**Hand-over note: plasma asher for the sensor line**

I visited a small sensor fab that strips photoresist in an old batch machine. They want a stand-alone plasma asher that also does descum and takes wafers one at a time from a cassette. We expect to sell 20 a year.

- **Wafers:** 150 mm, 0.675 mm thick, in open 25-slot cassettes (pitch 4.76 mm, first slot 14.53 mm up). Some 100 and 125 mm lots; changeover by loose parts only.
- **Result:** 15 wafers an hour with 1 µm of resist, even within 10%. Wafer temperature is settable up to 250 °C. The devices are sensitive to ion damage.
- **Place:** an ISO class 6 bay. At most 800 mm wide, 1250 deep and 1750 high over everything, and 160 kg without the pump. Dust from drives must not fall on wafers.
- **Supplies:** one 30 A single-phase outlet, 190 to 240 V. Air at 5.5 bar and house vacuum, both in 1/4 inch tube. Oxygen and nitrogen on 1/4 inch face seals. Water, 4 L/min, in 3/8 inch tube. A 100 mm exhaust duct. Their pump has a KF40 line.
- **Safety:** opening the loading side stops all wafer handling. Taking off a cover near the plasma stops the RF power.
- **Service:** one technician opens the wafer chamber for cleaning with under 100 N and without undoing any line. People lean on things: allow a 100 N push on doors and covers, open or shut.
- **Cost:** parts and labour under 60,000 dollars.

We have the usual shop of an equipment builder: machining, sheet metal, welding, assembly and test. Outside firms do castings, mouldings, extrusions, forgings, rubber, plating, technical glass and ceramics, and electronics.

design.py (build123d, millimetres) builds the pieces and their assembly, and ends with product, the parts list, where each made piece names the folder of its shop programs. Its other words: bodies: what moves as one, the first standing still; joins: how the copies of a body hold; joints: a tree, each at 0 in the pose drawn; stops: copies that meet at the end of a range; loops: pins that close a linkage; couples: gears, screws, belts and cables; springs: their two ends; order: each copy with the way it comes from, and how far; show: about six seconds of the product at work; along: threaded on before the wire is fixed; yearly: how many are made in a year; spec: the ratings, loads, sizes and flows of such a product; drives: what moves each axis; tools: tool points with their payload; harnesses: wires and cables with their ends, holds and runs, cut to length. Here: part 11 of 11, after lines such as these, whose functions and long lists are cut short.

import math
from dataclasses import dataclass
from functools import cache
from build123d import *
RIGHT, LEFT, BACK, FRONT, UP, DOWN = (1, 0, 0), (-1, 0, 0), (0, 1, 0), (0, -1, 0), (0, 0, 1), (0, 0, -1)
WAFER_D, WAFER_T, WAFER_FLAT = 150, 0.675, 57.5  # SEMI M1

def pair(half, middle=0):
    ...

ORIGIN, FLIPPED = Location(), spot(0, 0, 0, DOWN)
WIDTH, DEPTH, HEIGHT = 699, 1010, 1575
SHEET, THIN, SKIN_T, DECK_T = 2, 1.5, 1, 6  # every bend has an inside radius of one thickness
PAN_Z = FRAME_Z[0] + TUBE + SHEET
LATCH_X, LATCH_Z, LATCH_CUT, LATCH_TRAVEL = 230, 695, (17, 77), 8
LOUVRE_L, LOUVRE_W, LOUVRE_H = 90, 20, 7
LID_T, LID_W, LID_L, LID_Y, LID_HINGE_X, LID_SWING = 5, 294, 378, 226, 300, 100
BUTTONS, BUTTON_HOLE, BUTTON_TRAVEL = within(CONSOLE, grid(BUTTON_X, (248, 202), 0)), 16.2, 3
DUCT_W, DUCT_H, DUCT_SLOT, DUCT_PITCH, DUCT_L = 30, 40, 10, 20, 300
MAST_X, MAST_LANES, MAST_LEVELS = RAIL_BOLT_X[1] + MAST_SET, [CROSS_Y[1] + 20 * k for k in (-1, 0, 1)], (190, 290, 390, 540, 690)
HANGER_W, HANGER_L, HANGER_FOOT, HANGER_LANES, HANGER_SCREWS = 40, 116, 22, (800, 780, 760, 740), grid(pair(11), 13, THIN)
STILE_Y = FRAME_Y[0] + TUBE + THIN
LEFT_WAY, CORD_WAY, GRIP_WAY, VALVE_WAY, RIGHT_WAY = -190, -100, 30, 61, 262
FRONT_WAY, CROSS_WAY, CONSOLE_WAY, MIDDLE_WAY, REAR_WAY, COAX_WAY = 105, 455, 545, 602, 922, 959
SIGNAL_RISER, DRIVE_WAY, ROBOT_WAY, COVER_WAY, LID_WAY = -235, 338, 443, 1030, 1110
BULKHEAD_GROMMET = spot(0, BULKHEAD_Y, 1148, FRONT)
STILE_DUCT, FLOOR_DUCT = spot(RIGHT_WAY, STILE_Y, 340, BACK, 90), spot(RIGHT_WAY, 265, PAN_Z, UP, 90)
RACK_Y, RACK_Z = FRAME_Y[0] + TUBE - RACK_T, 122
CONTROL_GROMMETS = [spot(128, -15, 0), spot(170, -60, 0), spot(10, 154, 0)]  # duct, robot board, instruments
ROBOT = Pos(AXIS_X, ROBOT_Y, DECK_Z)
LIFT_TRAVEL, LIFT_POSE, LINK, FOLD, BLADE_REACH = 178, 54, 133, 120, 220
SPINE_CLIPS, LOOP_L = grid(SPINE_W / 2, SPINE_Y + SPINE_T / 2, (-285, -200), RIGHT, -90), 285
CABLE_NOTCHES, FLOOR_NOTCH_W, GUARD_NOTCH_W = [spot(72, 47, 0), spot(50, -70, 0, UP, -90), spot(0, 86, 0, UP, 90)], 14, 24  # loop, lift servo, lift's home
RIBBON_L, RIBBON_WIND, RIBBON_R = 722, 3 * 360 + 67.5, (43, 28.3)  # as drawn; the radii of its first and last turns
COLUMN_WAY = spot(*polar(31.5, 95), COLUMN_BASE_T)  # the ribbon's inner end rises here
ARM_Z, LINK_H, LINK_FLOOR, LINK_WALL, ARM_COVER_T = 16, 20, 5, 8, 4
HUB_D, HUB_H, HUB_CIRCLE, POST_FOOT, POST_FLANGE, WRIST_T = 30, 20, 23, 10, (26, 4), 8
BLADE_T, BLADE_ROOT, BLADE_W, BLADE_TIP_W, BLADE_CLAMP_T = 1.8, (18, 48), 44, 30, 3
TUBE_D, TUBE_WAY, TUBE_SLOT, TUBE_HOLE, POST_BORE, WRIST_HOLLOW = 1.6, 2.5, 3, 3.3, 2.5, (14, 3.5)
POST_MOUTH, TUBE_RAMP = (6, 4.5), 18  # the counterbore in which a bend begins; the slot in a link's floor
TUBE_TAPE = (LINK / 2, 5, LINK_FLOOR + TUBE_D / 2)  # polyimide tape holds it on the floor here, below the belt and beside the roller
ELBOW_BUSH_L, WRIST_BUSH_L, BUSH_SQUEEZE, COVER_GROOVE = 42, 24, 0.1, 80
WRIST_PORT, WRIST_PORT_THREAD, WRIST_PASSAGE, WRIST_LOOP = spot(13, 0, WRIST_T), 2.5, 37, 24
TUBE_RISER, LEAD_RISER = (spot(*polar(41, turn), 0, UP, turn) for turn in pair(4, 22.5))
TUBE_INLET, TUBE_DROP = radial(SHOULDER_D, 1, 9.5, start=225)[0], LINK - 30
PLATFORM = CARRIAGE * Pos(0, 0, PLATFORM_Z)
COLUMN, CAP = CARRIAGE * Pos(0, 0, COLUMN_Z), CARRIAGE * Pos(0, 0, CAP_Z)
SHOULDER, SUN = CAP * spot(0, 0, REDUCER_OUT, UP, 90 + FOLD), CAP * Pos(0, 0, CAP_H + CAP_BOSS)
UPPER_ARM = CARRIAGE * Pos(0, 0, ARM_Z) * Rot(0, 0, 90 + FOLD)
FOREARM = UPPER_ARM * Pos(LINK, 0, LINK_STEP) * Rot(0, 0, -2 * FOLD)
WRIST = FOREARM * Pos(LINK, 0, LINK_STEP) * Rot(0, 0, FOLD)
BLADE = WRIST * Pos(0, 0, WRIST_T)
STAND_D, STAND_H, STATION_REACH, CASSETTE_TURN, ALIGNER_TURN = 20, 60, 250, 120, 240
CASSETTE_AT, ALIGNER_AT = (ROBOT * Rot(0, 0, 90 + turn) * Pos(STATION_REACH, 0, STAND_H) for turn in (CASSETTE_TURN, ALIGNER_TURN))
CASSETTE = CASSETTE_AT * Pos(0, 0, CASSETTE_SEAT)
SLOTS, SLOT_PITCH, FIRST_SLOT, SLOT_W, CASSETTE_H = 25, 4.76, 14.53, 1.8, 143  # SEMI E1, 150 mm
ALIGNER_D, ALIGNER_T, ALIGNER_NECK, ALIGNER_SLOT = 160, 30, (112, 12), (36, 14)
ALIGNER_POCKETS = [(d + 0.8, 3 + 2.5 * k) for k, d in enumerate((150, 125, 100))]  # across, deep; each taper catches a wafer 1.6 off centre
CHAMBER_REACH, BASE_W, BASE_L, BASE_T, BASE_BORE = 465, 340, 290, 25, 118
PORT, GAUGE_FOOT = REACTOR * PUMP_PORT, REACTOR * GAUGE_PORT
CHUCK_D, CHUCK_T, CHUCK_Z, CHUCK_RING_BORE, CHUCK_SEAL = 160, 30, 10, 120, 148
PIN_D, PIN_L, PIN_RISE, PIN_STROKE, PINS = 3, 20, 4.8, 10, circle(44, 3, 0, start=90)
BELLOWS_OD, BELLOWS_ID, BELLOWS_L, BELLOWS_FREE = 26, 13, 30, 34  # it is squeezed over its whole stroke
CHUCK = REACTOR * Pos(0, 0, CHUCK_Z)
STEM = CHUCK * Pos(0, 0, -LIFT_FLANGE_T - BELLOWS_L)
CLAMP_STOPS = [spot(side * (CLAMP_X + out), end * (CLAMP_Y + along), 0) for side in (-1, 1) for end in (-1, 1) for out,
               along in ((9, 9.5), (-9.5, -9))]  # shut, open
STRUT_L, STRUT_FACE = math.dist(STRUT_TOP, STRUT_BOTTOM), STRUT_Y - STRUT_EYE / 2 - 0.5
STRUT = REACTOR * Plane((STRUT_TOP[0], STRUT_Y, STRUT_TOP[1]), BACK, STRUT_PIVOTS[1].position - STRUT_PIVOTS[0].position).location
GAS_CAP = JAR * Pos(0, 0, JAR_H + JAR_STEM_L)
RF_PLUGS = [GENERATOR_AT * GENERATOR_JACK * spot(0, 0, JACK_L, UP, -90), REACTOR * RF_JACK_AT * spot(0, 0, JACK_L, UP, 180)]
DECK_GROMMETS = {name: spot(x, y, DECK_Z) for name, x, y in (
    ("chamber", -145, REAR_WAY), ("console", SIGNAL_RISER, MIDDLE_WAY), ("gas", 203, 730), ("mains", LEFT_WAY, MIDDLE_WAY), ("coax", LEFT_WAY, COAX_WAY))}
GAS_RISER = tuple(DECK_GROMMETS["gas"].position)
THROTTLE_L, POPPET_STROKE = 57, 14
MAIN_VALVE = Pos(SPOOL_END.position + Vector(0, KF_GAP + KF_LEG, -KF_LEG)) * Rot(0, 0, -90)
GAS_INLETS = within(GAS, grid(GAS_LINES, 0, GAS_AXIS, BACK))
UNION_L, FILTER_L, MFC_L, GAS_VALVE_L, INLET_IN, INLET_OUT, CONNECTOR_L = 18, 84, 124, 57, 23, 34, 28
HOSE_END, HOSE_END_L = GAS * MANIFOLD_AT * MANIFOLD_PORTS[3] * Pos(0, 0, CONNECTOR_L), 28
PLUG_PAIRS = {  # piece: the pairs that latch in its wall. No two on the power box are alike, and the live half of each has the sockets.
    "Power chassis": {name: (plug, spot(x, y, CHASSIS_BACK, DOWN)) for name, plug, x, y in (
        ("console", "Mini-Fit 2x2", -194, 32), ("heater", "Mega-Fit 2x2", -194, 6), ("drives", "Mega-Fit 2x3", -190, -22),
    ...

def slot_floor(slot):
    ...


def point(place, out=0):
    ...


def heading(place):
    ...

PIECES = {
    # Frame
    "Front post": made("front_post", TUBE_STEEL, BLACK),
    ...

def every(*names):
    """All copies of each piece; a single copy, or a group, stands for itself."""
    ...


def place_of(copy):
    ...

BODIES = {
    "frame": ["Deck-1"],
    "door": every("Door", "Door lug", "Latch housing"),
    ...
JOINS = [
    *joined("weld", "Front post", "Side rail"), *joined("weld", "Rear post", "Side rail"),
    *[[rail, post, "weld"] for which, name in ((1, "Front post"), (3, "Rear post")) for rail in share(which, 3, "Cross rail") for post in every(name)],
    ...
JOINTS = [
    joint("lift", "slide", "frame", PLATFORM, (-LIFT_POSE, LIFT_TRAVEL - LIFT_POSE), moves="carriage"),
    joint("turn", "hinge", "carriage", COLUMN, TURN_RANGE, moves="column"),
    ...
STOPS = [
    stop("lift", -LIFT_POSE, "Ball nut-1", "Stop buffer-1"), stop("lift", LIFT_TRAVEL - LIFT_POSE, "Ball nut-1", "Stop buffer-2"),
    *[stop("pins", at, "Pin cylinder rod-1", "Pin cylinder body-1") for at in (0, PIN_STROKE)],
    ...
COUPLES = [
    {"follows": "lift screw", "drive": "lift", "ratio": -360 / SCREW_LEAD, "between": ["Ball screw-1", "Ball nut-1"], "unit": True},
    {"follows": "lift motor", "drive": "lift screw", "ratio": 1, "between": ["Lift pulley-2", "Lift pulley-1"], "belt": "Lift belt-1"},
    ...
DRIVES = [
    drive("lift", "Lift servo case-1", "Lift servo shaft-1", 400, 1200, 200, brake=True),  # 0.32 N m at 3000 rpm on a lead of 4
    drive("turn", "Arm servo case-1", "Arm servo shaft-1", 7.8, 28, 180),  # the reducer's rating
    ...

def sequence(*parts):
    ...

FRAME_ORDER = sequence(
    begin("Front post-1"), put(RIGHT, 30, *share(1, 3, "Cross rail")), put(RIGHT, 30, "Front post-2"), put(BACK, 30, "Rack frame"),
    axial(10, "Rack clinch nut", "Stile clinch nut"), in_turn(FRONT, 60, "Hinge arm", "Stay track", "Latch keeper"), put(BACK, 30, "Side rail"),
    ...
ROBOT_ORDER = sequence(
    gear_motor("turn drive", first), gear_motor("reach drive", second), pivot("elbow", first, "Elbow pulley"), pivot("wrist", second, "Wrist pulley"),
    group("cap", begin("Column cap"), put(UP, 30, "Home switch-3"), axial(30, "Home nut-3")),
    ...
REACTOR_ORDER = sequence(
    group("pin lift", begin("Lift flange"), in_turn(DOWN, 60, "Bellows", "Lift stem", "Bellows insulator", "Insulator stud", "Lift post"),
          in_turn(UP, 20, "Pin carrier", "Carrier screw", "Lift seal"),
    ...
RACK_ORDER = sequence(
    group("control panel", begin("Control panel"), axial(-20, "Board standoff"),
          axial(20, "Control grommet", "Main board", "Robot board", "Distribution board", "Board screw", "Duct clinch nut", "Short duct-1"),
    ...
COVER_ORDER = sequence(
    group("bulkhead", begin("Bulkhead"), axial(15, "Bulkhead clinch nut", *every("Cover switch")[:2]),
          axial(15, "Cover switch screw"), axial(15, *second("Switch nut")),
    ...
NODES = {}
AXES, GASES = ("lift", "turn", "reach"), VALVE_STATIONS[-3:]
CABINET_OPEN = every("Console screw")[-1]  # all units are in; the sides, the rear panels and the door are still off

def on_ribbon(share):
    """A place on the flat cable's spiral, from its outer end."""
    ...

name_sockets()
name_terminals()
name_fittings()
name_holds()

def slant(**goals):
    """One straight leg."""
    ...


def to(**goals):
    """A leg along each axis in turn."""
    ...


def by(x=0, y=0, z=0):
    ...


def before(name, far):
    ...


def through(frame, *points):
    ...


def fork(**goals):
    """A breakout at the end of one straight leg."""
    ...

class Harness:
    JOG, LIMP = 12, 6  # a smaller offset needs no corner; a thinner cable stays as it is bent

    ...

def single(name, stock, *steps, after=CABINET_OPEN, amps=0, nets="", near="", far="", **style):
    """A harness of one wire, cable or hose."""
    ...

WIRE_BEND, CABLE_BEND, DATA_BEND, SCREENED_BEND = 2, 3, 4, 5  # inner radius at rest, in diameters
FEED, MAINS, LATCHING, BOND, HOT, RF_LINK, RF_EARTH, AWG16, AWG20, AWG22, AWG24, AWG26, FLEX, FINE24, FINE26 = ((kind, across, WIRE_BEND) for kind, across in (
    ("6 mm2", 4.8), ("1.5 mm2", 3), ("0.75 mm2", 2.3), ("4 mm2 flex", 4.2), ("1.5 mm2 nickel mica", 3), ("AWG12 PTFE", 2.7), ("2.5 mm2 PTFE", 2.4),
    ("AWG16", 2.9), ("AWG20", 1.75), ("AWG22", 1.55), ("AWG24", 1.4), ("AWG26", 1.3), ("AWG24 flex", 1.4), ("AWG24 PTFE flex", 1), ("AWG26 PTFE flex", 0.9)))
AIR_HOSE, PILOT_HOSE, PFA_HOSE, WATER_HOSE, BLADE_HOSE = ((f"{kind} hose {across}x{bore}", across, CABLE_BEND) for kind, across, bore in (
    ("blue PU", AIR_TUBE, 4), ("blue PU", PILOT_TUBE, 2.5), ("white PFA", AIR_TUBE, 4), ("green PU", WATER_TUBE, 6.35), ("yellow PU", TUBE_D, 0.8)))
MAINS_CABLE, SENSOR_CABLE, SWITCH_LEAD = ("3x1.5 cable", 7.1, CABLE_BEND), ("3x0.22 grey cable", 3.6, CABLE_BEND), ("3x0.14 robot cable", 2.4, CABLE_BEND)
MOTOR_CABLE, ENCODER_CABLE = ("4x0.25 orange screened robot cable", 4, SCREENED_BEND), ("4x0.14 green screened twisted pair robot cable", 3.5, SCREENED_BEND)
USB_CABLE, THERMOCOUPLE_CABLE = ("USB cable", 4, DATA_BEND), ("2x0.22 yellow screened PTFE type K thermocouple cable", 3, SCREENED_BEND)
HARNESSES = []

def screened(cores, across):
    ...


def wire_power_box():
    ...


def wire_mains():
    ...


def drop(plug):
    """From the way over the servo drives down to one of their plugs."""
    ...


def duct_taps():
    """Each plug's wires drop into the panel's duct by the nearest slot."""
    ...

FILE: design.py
def wire_controls():
    loom, braid = Harness("Control loom"), {"cover": "braid"}
    loom.way("duct strip", fork(x=10), [by(z=30), fork(x=18, y="robot supply", z="robot supply"), ["robot supply"], to(z="robot link"), "robot link"],
             *duct_taps(), duct="Short duct-1")
    loom.way("servo strip", by(y=-22), by(z=40), slant(y=RACK_Y - 6, z=615), fork(z="panel 2"), [to(y=26), "robot vacuum"],
             *[step for name in ("homes", "reach") for step in (fork(x=f"robot {name}"), [to(y=26), f"robot {name}"])], "panel 2",
             *[step for name in ("brake", "turn") for step in (fork(x=f"robot {name}"), [to(y=26), f"robot {name}"])], to(x="robot lift", y=26), "robot lift")
    stile = loom.way("duct strip", to(x=CONTROL_GROMMETS[0].position.X, y=95), fork(x=185), **braid)
    loom.way(stile, by(x=20), slant(x=RIGHT_WAY, y="stile 2"), "stile 2", "stile 3", "right C1", "right C2", "right C3",
             ["middle C1", fork(x=60), [to(x="pin reeds"), "pin reeds"], "middle C2", to(x=SIGNAL_RISER - 7), fork(z=885),
              [slant(x="deck 1", y=670, z="deck 1"), "deck 1", "deck 2", "rear cover reeds"], slant(y="bulkhead control 1", z=935), "bulkhead control 1",
              fork(z=COVER_WAY), ["bulkhead covers 1", "left cover reeds"],
              [by(20, 18), slant(x=-190, y="bulkhead covers 2"), *[f"bulkhead covers {k}" for k in (2, 3, 4, 5)], "right cover reeds"],
              "bulkhead control 2", by(z=25), slant(y=598, z=1140), to(z=1200), "screen 1", "screen supply"],
             "right C4", "rear C1", fork(x="throttle motor"), ["throttle motor"], ["rear C2", "outer chamber"],
             slant(x=80, z="rear D2"), "rear D2", "rear D3", fork(x="flow contact"), [before("flow contact", 30), "flow contact"],
             by(x=-30), before("cabinet fan supply", 25), "cabinet fan supply", **braid)
    top = loom.way(stile, by(x=20), slant(x=RIGHT_WAY, y=STILE_Y + 16), fork(z=STILE_DUCT.position.Z + DUCT_L / 2),
                   [to(z="servo strip"), before("servo strip", -55), "servo strip"], **braid)
    loom.way(top, to(z=210), before("stile 1", 12), "stile 1", duct="Short duct-3")
    mouth = loom.way("stile 1", to(z=PAN_Z + 14), fork(y=FLOOR_DUCT.position.Y + DUCT_L / 2), duct="Short duct-2")
    loom.way(mouth, [by(y=30), slant(x="right mast A1", y="right mast A1", z=150), "right mast A1", "right mast A2", to(z="outer supply"), fork(y=410),
                     [before("outer enable", 20), "outer enable"], before("outer supply", 20), "outer supply"],
             to(y=CROSS_WAY), "pan cross 1", fork(x="computer supply"), [to(y=550), before("computer supply", 20), "computer supply"], fork(x=VALVE_WAY),
             ["pan valves 1", fork(y="grip sensor signal"), [to(z=145), "grip sensor signal"], fork(y="grip valve coil"), [to(z=180), "grip valve coil"],
              "pan valves 2", "pan valves 3", "valve bank control"],
             "pan cross 2", "pan cross 3", to(x="left mast B2"), slant(y="left mast B2", z=200), "left mast B2",
             ["left mast B3", by(z=18), by(x=-26, z=12), "outer robot"],
             [to(z=DRIVE_WAY - 10), "lift drive command"], to(z=DRIVE_WAY), fork(y=585), drop("turn drive command"), drop("reach drive command"), **braid)
    loom.join("outer supply", "distribution supply", AWG16, 5.4, "+24V GND")
    loom.join("distribution main", "main supply", AWG20, 1.3, "+24V_MAIN>+24V GND")
    loom.join("distribution robot", "robot supply", AWG20, 0.6, "+24V_ROBOT>+24V GND")
    loom.join("distribution match", "outer chamber", AWG22, 0.6, "+24V_MATCH GND")
    loom.join("distribution computer", "computer supply", AWG20, 1.7, "+24V_COMPUTER GND")
    loom.join("distribution screen", "screen supply", AWG20, 0.9, "+24V_SCREEN GND")
    loom.join("distribution fan", "cabinet fan supply", AWG24, 0.2, "+24V_FAN GND")
    loom.join("distribution fan", "outer chamber", AWG24, 0.3, "+24V_FAN GND", far="5 6")
    loom.join("main valves", "valve bank control", AWG24, 0.3,
              "+24V " + " ".join(f"{name}_VALVE" for name in "DOOR PINS MAIN GAUGE OXYGEN NITROGEN VENT".split()),
              far="9 4 2 1 3 5 6 7")
    loom.join("main throttle", "throttle motor", AWG24, 1, "THROTTLE_2B THROTTLE_2A THROTTLE_1A THROTTLE_1B", far="6 3 1 4")
    loom.join("main lids", "outer enable", AWG22, 0.5, "+24V LIDS")
    covers = ["main covers", "rear cover reeds", "left cover reeds", "right cover reeds", "main covers"]
    for start, finish, net, near, far in zip(covers, covers[1:], ("+24V", "REAR_SHUT", "LEFT_SHUT", "COVERS"), "1222", "1112"):
        loom.join(start, finish, AWG24, 0.1, net, near, far)
    loom.join("main door", "outer chamber", AWG24, 0.1, "WATER DOOR_SHUT +24V DOOR_OPEN", far="7 8 9 10")
    loom.join("main robot", "robot link", ("AWG24 twisted", *AWG24[1:]), 0.4, "LIDS GND LINK_A LINK_B")
    loom.tailed("main water", AWG24, "duct strip", "flow contact", SENSOR_CABLE, 0.1, "COVERS WATER", far="1 4")
    loom.tailed("main pins", AWG24, "duct strip", "pin reeds", SENSOR_CABLE, 0.02, "+24V PINS_UP PINS_DOWN", far="1 4 3")
    loom.tailed("main match", AWG24, "duct strip", "outer chamber", screened(3, 4), 0.02, "GND LINK_A LINK_B", far="2 3 4")
    for axis, ready in zip(AXES, ("+24V LIFT_READY", "LIFT_READY TURN_READY", "TURN_READY READY")):
        steps = " ".join(f"{axis.upper()}_{line}" for line in ("STEP_P", "STEP_M", "DIR_P", "DIR_M"))
        loom.tailed(f"robot {axis}", AWG26, "servo strip", f"{axis} drive command", ("8x0.14 grey screened twisted pair cable", 5, SCREENED_BEND), 0.02,
                    f"{steps} LIDS ENABLE {ready}")
    loom.join("robot brake", "outer robot", AWG22, 0.3, "LIDS BRAKE", far="6 7")
    loom.join("robot homes", "outer robot", AWG24, 0.03, "+24V LIFT_HOME TURN_HOME REACH_HOME GND")
    loom.join("robot vacuum", "grip valve coil", AWG24, 0.1, "+24V VACUUM_VALVE")
    loom.join("grip valve coil", "grip sensor signal", AWG24, 0.03, "+24V")
    loom.join("robot vacuum", "grip sensor signal", AWG24, 0.03, "WAFER GND", "3 4", "2 3")


def wire_instruments():
    loom = Harness("Instrument loom")
    taps = {name: (fork(z=f"main {name}"), [to(y=26), f"main {name}"]) for name in ("oxygen", "gauge")}
    loom.way("instrument strip", fork(y=20), [fork(x="main atmosphere", y=14, z="main atmosphere"), ["main atmosphere"], "main vacuum"],
             fork(y=26, z="main nitrogen"), ["main nitrogen"], fork(x="panel 1", y=45, z="main oxygen"), taps["oxygen"][1], "panel 1", *taps["gauge"],
             to(z="main generator", y=26), "main generator")
    loom.way("instrument strip", to(y="front D1"), slant(x=95, z="front D1"), "front D1", "right D1", "right D2",
             [to(y=445), slant(x=175, z=700), slant(y="right mast D4", z=620), before("right mast D4", 35), "right mast D4", "right mast D3",
              to(z="generator control"), before("generator control", 55), "generator control"],
             "right D3", [to(y=660), slant(x=GAS_RISER[0], y=GAS_RISER[1] + 6), fork(z=1000), *[[to(z=1065), f"{gas} signal"] for gas in GASES[:2]]],
             "middle D1", ["atmosphere switch"], fork(x=-25), [to(x="vacuum switch"), "vacuum switch"], to(x="gauge signal"), "gauge signal", cover="ties")
    for plug, unit, stock, amps, nets, pins in (
            ("generator", "generator control", screened(8, 6), 0.05, "RF_LOOP RF_ENABLE +24V GENERATOR RF_SET FORWARD REFLECTED GND", "11 12 9 4 5 3 2 6"),
            ("gauge", "gauge signal", screened(3, 4), 0.1, "+24V PRESSURE GND", "4 1 9"),
            *[(gas, f"{gas} signal", screened(4, 4.4), 0.2, f"+24V {gas.upper()}_FLOW {gas.upper()}_SET GND", "3 2 6 4") for gas in GASES[:2]],
            ("vacuum", "vacuum switch", SENSOR_CABLE, 0.1, "DOOR_SHUT VACUUM", "1 4"),
            ("atmosphere", "atmosphere switch", SENSOR_CABLE, 0.02, "+24V ATMOSPHERE", "1 4")):
        loom.tailed(f"main {plug}", AWG24, "instrument strip", unit, stock, amps, nets, far=pins)


def wire_computer():
    data, sockets = Harness("Data loom"), ("keyboard", "mouse", "first USB", "second USB")
    data.way("main computer", by(x=-40), before("panel 3", -48), "panel 3", "panel 4", by(x=25), slant(x=-35, y=22), slant(x=10, z=771), to(y="front B1"),
             "front B1", "right B1", fork(x="right B2", y=280), *[[slant(y=name, z=name), name] for name in sockets[:2]],
             "right B2", *[[by(y=-25), slant(y=name, z=name), name] for name in sockets[2:]], to(y=430),
             slant(x="right mast C5", y="right mast C5"), *[f"right mast C{k}" for k in (5, 4, 3, 2)],
             [by(z=-35), before("computer link", 45), "computer link"], by(z=-30), fork(x=212, y=556, z=215),
             *[[slant(x=f"computer usb{k}", z=165), f"computer usb{k}"] for k in (1, 2, 3, 4)], cover="ties")
    data.join("main computer", "computer link", ("grey IEEE 1284 data cable", 7, DATA_BEND))
    for k, name in enumerate(sockets):
        data.join(name, f"computer usb{k + 1}", USB_CABLE, 0.5)

    loom = Harness("Console loom")
    loom.way("right mast E1", *[[before("right mast E1", -65), before(name, 55), name] for name in ("computer screen", "computer touch")], "right mast E2",
             "right mast E3", "right mast E4",
             [by(z=-35), slant(x=150, z=450), to(z="outer lids"), fork(y=430), *[[before(name, 25), name] for name in ("outer lids", "outer sensor")]],
             "right mast E5", by(z=25), slant(x=MAST_X - 18, z="middle F1"), "middle F1", fork(x=100), [to(x="thermocouple"), "thermocouple"], "middle F2",
             slant(x=SIGNAL_RISER + 5, y=MIDDLE_WAY - 2), to(z=870),
             before("bulkhead console 1", -30), "bulkhead console 1", "bulkhead console 2",
             ["bulkhead lids 1", "bulkhead lids 2", by(x=25), slant(x=0, y=595, z=BULKHEAD_GROMMET.position.Z), to(y=540), before("hood 1", 22), "hood 1",
              "hood 2", "lid strip"],
             by(z=25), slant(y=598, z=1140), to(z=1205), "screen 2", ["screen video"], "screen touch", cover="ties")
    loom.way("lid strip", ["rear lid reeds"], by(y=-10), by(y=-18, z=-10), to(y=265), before("hood 3", 18), "hood 3", "front lid reeds", cover="sleeve")
    loom.join("computer screen", "screen video", ("HDMI cable", 6, DATA_BEND))
    loom.join("computer touch", "screen touch", USB_CABLE, 0.1)
    loom.join("outer sensor", "thermocouple", THERMOCOUPLE_CABLE, nets="K_PLUS K_MINUS")
    loom.join("outer lids", "lid strip", ("4x0.22 grey cable", 4.2, CABLE_BEND), 0.05, "S11 S12 S21 S22")
    loom.join("lid strip", "rear lid reeds", AWG24, 0.05, "S11 S21", "1 3", "1 3")
    loom.join("rear lid reeds", "front lid reeds", AWG24, 0.05, "FIRST_CHANNEL SECOND_CHANNEL", "2 4", "1 3")
    loom.join("front lid reeds", "lid strip", AWG24, 0.05, "S12 S22", "2 4", "2 4")


def through_arm():
    """In each link the vacuum tube comes up the near pivot, passes over its pulley, drops between the belt's runs, and goes under the floor to the far post."""
    (_, aside, floor), (near, far), high, low = TUBE_TAPE, pair(TUBE_RAMP / 2, TUBE_DROP), LINK_H - TUBE_SLOT / 2, TUBE_D / 2 - POST_FLANGE[1]
    return ["bush 4", 62, through(CAP * TUBE_RISER, (0, 0, 28)), "bush 1", through(SHOULDER, (0, 0, TUBE_INLET.position.Z)),
            through(UPPER_ARM, (0, 0, high), (36, 0, high), (58, aside / 2, floor + 1)), "tape",
            through(UPPER_ARM, (near, 0, floor + 1), (far, 0, low), (LINK, 0, low)), "liner 1", 54, "bush 5", "bush 6",
            through(FOREARM, (COVER_GROOVE + 3, 0, LINK_H - 1), (TUBE_DROP + 3, 0, TUBE_D), (LINK, 0, 0)), "liner 2",
            26, "bush 3", through(WRIST, (0, 0, WRIST_LOOP)), "blade"]


def wire_robot():
    loom = Harness("Robot loom", "@column base")
    loop, servo, home = ((ROBOT * notch).position for notch in CABLE_NOTCHES)
    plugs = {axis: [drop(f"{axis} drive motor"), drop(f"{axis} drive encoder")] for axis in AXES}
    loom.way("left mast D3",
             ["left mast D2", "left mast D1", slant(x=-192, z=PAN_Z + 18), "pan blade 1", "pan blade 2", slant(x=GRIP_WAY, z="grip outlet"), "grip outlet"],
             by(z=-18), slant(x=-172, z=DRIVE_WAY - 10), fork(y=530), *plugs["lift"], fork(y=590), *plugs["turn"], fork(y=650), *plugs["reach"], cover="ties")
    under = loom.way("left mast D3", to(z=ROBOT_WAY), fork(x=-140, y=440), [before("home splice", 30), "home splice", "inner robot"], cover="ties")
    outside = loom.beyond(under, None)
    loom.way(under, before("guard 1", -40), "guard 1", [before("guard 1", 25), slant(x=home.X, y=home.Y, z=ROBOT_WAY), "lift home"],
             ["guard 2", before("guard 2", 15), slant(x=servo.X, y=servo.Y, z=ROBOT_WAY), fork(z=508),
              *[[slant(x=servo.X + 7, z=f"lift {name}"), f"lift {name}"] for name in ("motor", "brake", "encoder")]],
             before("guard 1", 30), slant(x=loop.X, y=loop.Y, z=ROBOT_WAY), to(z=515), "loop clip 1", "loop clip 2", cover="ties")
    loom.way("loop clip 2", LOOP_L, to(z=745, y="loop clip 3"), "loop clip 3")
    loom.way("loop clip 3", "carriage strip", fork(z=604), *[[before(f"turn {name}", 15), f"turn {name}"] for name in ("motor", "encoder")],
             [by(-25, -8, -8), "ribbon splice", "ribbon 1"], through(PLATFORM, (40, -46, -56), (-30, -46, -56), (-53.5, -25, -30)), "turn home")
    turns = round(RIBBON_WIND / 45)
    loom.way("ribbon 1", RIBBON_L, through(ORIGIN, *[on_ribbon(k / turns).position for k in range(1, turns)]), "ribbon 2", cover="bonded")
    loom.way("ribbon 2", through(COLUMN * COLUMN_WAY, (0, 0, -28), (0, 0, 12)), slant(x="bush 4", y="bush 4"), fork(z=765),
             *[[by(z=8), before(f"reach {name}", 12), f"reach {name}"] for name in ("motor", "encoder")],
             [through(CAP * LEAD_RISER, (0, 0, -60), (0, 0, 15)), through(CAP, *[(*polar(32, turn), 15) for turn in range(30, 200, 30)]),
              before("reach home", 5.5), "reach home"], *through_arm())
    for axis in AXES:
        phases, signals = (" ".join(f"{axis.upper()}_{line}" for line in lines.split()) for lines in ("U V W", "5V 0V DATA_P DATA_M"))
        for name, stock, tail, amps, nets in (("motor", MOTOR_CABLE, FINE24, 0.9, f"{phases} PE"), ("encoder", ENCODER_CABLE, FINE26, 0.1, signals)):
            if axis == "lift":
                loom.join(f"lift {name}", f"lift drive {name}", stock, amps, nets)
            else:
                near = "5 6 7 8" if (axis, name) == ("reach", "encoder") else ""
                loom.tailed(f"turn {name}" if axis == "turn" else "ribbon splice", tail, "carriage strip", f"{axis} drive {name}", stock, amps, nets, near)
    loom.join("ribbon splice", "reach motor", FLEX, 0.9, "REACH_U REACH_V REACH_W PE")
    loom.join("grip outlet", "blade", BLADE_HOSE)
    loom.join("ribbon splice", "reach home", FLEX, 0.01, "+24V REACH_HOME GND", "9 10 11")
    loom.join("ribbon splice", "reach encoder", FLEX, 0.1, "REACH_0V REACH_5V REACH_0V REACH_5V", "6 5 6 5", "6 5 2 1")  # doubled, as a guard for the data pair
    loom.join("ribbon splice", "reach encoder", ("2x0.05 screened PTFE robot cable", 1.4, SCREENED_BEND), 0.02, "REACH_DATA_P REACH_DATA_M", "7 8", "3 4")
    loom.join("inner robot", "lift brake", ("2x0.25 cable", 3.6, CABLE_BEND), 0.3, "LIDS BRAKE", "6 7")
    loom.join("inner robot", "home splice", AWG24, 0.03, "+24V LIFT_HOME TURN_HOME REACH_HOME GND")
    loom.join("home splice", "lift home", SWITCH_LEAD, 0.01, "+24V LIFT_HOME GND", "1 2 5")
    loom.join("home splice", "turn home", SWITCH_LEAD, 0.01, "+24V TURN_HOME GND", "1 3 5")
    loom.tailed("ribbon splice", FINE26, "carriage strip", "home splice", SWITCH_LEAD, 0.01, "+24V REACH_HOME GND", "9 10 11", "1 4 5")
    for name in [name for name in outside if NODES[name].entry]:
        NODES[name].entry["after"] = CABINET_OPEN
    for name in ("guard 1", "guard 2"):
        NODES[name].entry["after"] = every("Guard screw")[-1]


def wire_chamber():
    loom = Harness("Chamber loom")
    loom.way("inner chamber", "rear C3", 320, to(x=DECK_GROMMETS["chamber"].position.X), "match wires 1", fork(x="coil fan supply"),
             [before("coil fan supply", 20), "coil fan supply"], "match wires 2", [by(x=34), by(-18, -6, -75), "filter"],
             "match wires 3", to(x=160, z="match wires 4"), "match wires 4", fork(y=850), ["source fan supply"], "chamber 1", cover="braid")
    for name, length in (("shut reed", 125), ("open reed", 150)):
        loom.way("chamber 1", length, by(25, -45), before(name, 14), name)
    loom.join("inner chamber", "filter", screened(4, 4.4), 0.6, "+24V_MATCH GND LINK_A LINK_B")
    loom.join("inner chamber", "source fan supply", FLEX, 0.2, "+24V_FAN GND", "5 6")
    loom.join("inner chamber", "coil fan supply", FLEX, 0.1, "+24V_FAN GND", "5 6")
    for name, nets, pins in (("shut reed", "WATER DOOR_SHUT", "7 8"), ("open reed", "+24V DOOR_OPEN", "9 10")):
        loom.join("inner chamber", name, ("2x0.22 robot cable", 2.8, CABLE_BEND), 0.1, nets, pins)

    cover_off = "@coil"
    single("Match supply", AWG22, "filter pins", by(z=25), by(-16, -20), "match supply", after=cover_off, amps=0.6, nets="+24V_MATCH>+24V GND LINK_A LINK_B",
           cover="twisted")
    for name, x in (("load", 102), ("tune", 132)):
        windings = " ".join(f"{name.upper()}_{line}" for line in ("1B", "1A", "2A", "2B"))
        single(f"{name.capitalize()} stepper", AWG24, f"match {name}", by(z=20), slant(x=x, y=965, z=1010), to(z=f"{name} drive"), f"{name} drive",
               after=cover_off, amps=0.5, nets=f"{windings} +5V {name.upper()}_WIPER GND", cover="braid")
        single(f"{name.capitalize()} rotor earth", RF_EARTH, f"{name} wiper", by(y=32), f"{name} earth", after=cover_off, amps=15, nets="RF_RETURN")
    links = Harness("RF input", cover_off)
    links.way("jack", by(z=8), by(-2, 9, 6), fork(z="padder"), ["padder"], to(z=1025), "load stator")
    links.join("jack", "padder", RF_LINK, 11, "RF")
    links.join("jack", "load stator", RF_LINK, 8, "RF")
    single("Coil feed", RF_LINK, "jack side", "coil start", after=cover_off, amps=19, nets="RF")
    single("Coil link", RF_LINK, "coil end", to(y=890, z=1030), slant(y="tune stator", z="tune stator"), "tune stator", after=cover_off, amps=19, nets="RF_HIGH")
    single("Electrode link", RF_LINK, "tune output", "electrode", after=cover_off, amps=15, nets="RF_HIGH")
    single("RF cable", ("RG-400 coax", 5, SCREENED_BEND), "generator RF", to(z=485), "left mast D4", "left mast D5", to(z="left H1"), slant(x=-183, y=560),
           "left H1", "left H2", 365, to(y=COAX_WAY), "coax clip 1", "match RF", cover="sleeve")


def lay_hoses():
    loom = Harness("Air loom")
    pairs = {"main valve port 1": "inner union", "pins port 1": "pins up", "pins port 2": "pins down", "wafer door port 1": "door open",
             "wafer door port 2": "door shut", **{f"{name} port 1": f"{name} pilot" for name in (*GASES, "gauge valve")}}
    bank = loom.way("trunk clip 1", by(z=-30), by(y=-18, z=-45), by(z=-70), slant(x=190, y=850, z=330), fork(z=290), cover="ties")
    loom.way(bank, *[[before(port, 40), port] for port in pairs])
    loom.way("trunk clip 1", "trunk clip 2", [to(z="inner union"), before("inner union", 35), "inner union"], to(z=HANGER_LANES[0]), fork(y=945),
             ["right A4", fork(y=800), [slant(x=150, y="pins up", z=790), fork(x=95), [before("pins down", 35), "pins down"], "pins up"],
              to(y=GAS_RISER[1] - 6, x=GAS_RISER[0]), fork(z=960), *[[by(z=35 + 6 * k), f"{gas} pilot"] for k, gas in enumerate(GASES)]],
             "rear E1", "rear E2", "rear E3", [by(x=-35), slant(x="left F2", y=900, z="left F2"), "left F2", "gauge valve pilot"],
             295, to(x=DECK_GROMMETS["chamber"].position.X, z=930), by(x=30, z=18), "match air 1", "match air 2", "match air 3", to(x=168),
             before("match air 4", 32), "match air 4",
             [before("door open", 30), "door open"], by(y=-40), slant(x=176, y=790), to(y=745), before("door shut", 18), "door shut", cover="ties")
    for port, fitting in pairs.items():
        loom.join(port, fitting, AIR_HOSE if fitting == "inner union" else PILOT_HOSE)
    single("Air supply", AIR_HOSE, "regulator", to(y="supply port 1", z=500), before("supply port 1", 220), "supply port 1")
    single("Main valve air", AIR_HOSE, "outer union", to(y="actuator", z=880), "actuator", after="@main valve")
    single("Grip vacuum", PFA_HOSE, "vacuum union", to(y=930, z=430), slant(x=GRIP_WAY, y=910, z=280), to(z=170), slant(y=860, z=PAN_Z + 14),
           "pan vacuum 2", "pan vacuum 1", "grip inlet", after="Gland nut-1")
    single("Process gas", PFA_HOSE, "manifold", by(z=40), before("bulkhead clip 3", 45), "bulkhead clip 3",
           670, before("bulkhead clip 3", -120), slant(x=120, y=660, z=1380), slant(x=230, y="gas cap", z=1340), "gas cap")
    single("Water supply", WATER_HOSE, "water in", "base in", after=every("Base screw")[-1])
    single("Water return", WATER_HOSE, "water out", "base out", after=every("Base screw")[-1])


def mate_pairs():
    owners = {name: harness.name for harness in HARNESSES for a, _, b, *_ in harness.stretches for name in (a, b)}
    for name in ("chamber", *[name for pairs in PLUG_PAIRS.values() for name in pairs]):
        for this, other in ((f"inner {name}", f"outer {name}"), (f"outer {name}", f"inner {name}")):
            NODES[this].entry["mates"] = f"{owners[other]}.{other}"


wire_power_box()
wire_mains()
wire_controls()
wire_instruments()
wire_computer()
wire_robot()
wire_chamber()
lay_hoses()
mate_pairs()


# ---------------------------------------------------------------- The product

def reach_to(radius):
    """The shoulder's turn that brings the wafer this far from the column."""
    return round(FOLD - math.degrees(math.acos((radius - BLADE_REACH) / (2 * LINK))), 1)


def lift_to(station, z):
    """The lift that brings the blade's top to this height in a station."""
    return round(station.position.Z + z - BLADE.position.Z - BLADE_T, 2)


def move(seconds, **joints):
    return {"move": {name.replace("_", " "): value for name, value in joints.items()}, "seconds": seconds}


HAND_OVER = {  # the lift at which the blade touches the wafer, and how far over and under that it travels
    "cassette": (lift_to(CASSETTE, slot_floor(0)), 0.55, 1.1),
    "aligner": (lift_to(ALIGNER_AT, ALIGNER_T - ALIGNER_POCKETS[0][1]), 5, 3),
    "chamber": (lift_to(CHUCK, CHUCK_T + PIN_RISE), 2, 1.5),
}
DOWN_ON, CARRIED = ({name: round(level + share * over, 2) for name, (level, over, _) in HAND_OVER.items()} for share in (0.05, 1))

product = {
    "name": "Plasma asher and descum system",
    "yearly": 20,
    "pieces": PIECES,
    "bodies": BODIES,
    "joins": JOINS,
    "joints": JOINTS,
    "stops": STOPS,
    "loops": [{"between": ["door rod", "wafer door"], "at": point(place_of("Rod end-1")), "axis": list(RIGHT)},
              {"between": ["strut rod", "frame"], "at": point(STRUT, STRUT_L), "axis": list(BACK)},
              {"between": ["frame", "door stay"], "at": point(place_of("Door pivot-4")), "axis": list(UP), "type": "slot", "along": list(RIGHT)}],
    "couples": COUPLES,
    "springs": [{"copy": "Bellows-1", "from": ["frame", point(STEM, BELLOWS_L)], "to": ["pins", point(STEM)]}],
    "drives": DRIVES,
    "tools": [{"on": "Blade-1", "at": point(place_of("Wafer-1")), "payload_kg": 0.1}],
    "harnesses": [harness.listing() for harness in HARNESSES],
    "order": sequence(FRAME_ORDER, REACTOR_ORDER, ROBOT_ORDER, RACK_ORDER, COVER_ORDER),
    "show": [
        move(0.1, latch=LATCH_TRAVEL),
        move(0.6, door=95, left_lid=LID_SWING, right_lid=LID_SWING),
        move(0.5, door=0, left_lid=0, right_lid=0),
        move(0.1, latch=0, on_button=BUTTON_TRAVEL),
        move(0.7, on_button=0, turn=CASSETTE_TURN, lift=round(CARRIED["cassette"] + (SLOTS - 1) * SLOT_PITCH, 2), fan=1440),
        move(0.25, reach=reach_to(STATION_REACH)),  # the cassette's top slot
        move(0.25, reach=0),
        move(0.7, turn=ALIGNER_TURN, lift=CARRIED["aligner"]),  # the wafer is centred
        move(0.25, reach=reach_to(STATION_REACH)),
        move(0.15, lift=DOWN_ON["aligner"]),
        move(0.15, lift=CARRIED["aligner"]),
        move(0.25, reach=0),
        move(1.35, turn=0, lift=CARRIED["chamber"], wafer_door=90, pins=PIN_STROKE),  # and goes into the chamber
        move(0.55, reach=reach_to(CHAMBER_REACH)),
        move(0.15, lift=DOWN_ON["chamber"]),
        move(0.55, reach=0),
        move(0.5, wafer_door=0, pins=0, lift=0),
        move(0.5, main_valve=POPPET_STROKE, throttle=65, load_capacitor=50, tune_capacitor=-70, source_fan=1080, coil_fan=1080),  # pump down and tune
    ],

    "spec": {
        "grams": 127000,  # dry, without the pump
        "size": [WIDTH + 2 * (THIN + LOUVRE_H), 1118, HEIGHT],  # over the louvres and the main valve
        "mates": [
            ["Main valve body-1", "KF40 flange", point(MAIN_VALVE), list(DOWN)],
            *[[stub, "KF40 flange", point(place_of(stub)), heading(place_of(stub) * FLIPPED)] for stub in every("KF stub")],
            *[[inlet, "face seal 1/4 male", point(place_of(inlet), INLET_OUT), list(BACK)] for inlet in every("Gas inlet")],
            ["Chuck-1", "wafer chuck 150", point(CHUCK, CHUCK_T), list(UP)],
            ["Aligner-1", "wafer pocket 150", point(ALIGNER_AT, ALIGNER_T - ALIGNER_POCKETS[0][1]), list(UP)],
            ["Cassette-1", "wafer slots 150"],
            ["RF jack-1", "N jack", point(RF_PLUGS[1]), list(DOWN)],
            ["Bell jar-1", "tube 12.7", point(GAS_CAP), list(UP)],
            ["Generator panel-1", "rack 19"],
            ["Power panel-1", "rack 19"],
        ],
        "vacuum": every("Chamber body", "Base plate", "Bell jar", "Chuck", "Chuck ring", "Wafer door", "Lift flange", "Bellows", "Lift stem",
                        "Port flange", "Port tube", "KF stub", "Spool tube"),
        "mbar": 0.05,
        "wetted": every("Bell jar", "Diffuser", "Showerhead", "Baffle ring", "Baffle retainer", "Chamber body", "Chuck", "Pump ring", "Liner ring", "Lift pin"),
        "meets": ["O2 plasma"],
        "wafer": WAFER_D,
        "range_c": [60, 250],
        "hot": {"Heater-1": 280},
        "volts": 230,
        "watts": 2500,  # generator 1300, heater 750, servos 300, 24 V supply 150
        "flows": [
            {"of": "water", "bar": 3, "in": point(place_of("Water fitting-2"), 3), "out": point(place_of("Water fitting-1"), 3), "bore": 5},
            {"of": "oxygen", "bar": 1.4, "in": point(GAS_INLETS[0], INLET_OUT - 2), "out": point(HOSE_END, HOSE_END_L - 2), "bore": 4},
            {"of": "vacuum", "bar": 1, "in": point(PORT, 2), "out": point(MAIN_VALVE, 5), "open": {"main valve": POPPET_STROKE}, "shut": {"main valve": 0},
             "bore": 12},  # under the lifted poppet; the line is KF40
        ],
    },
}
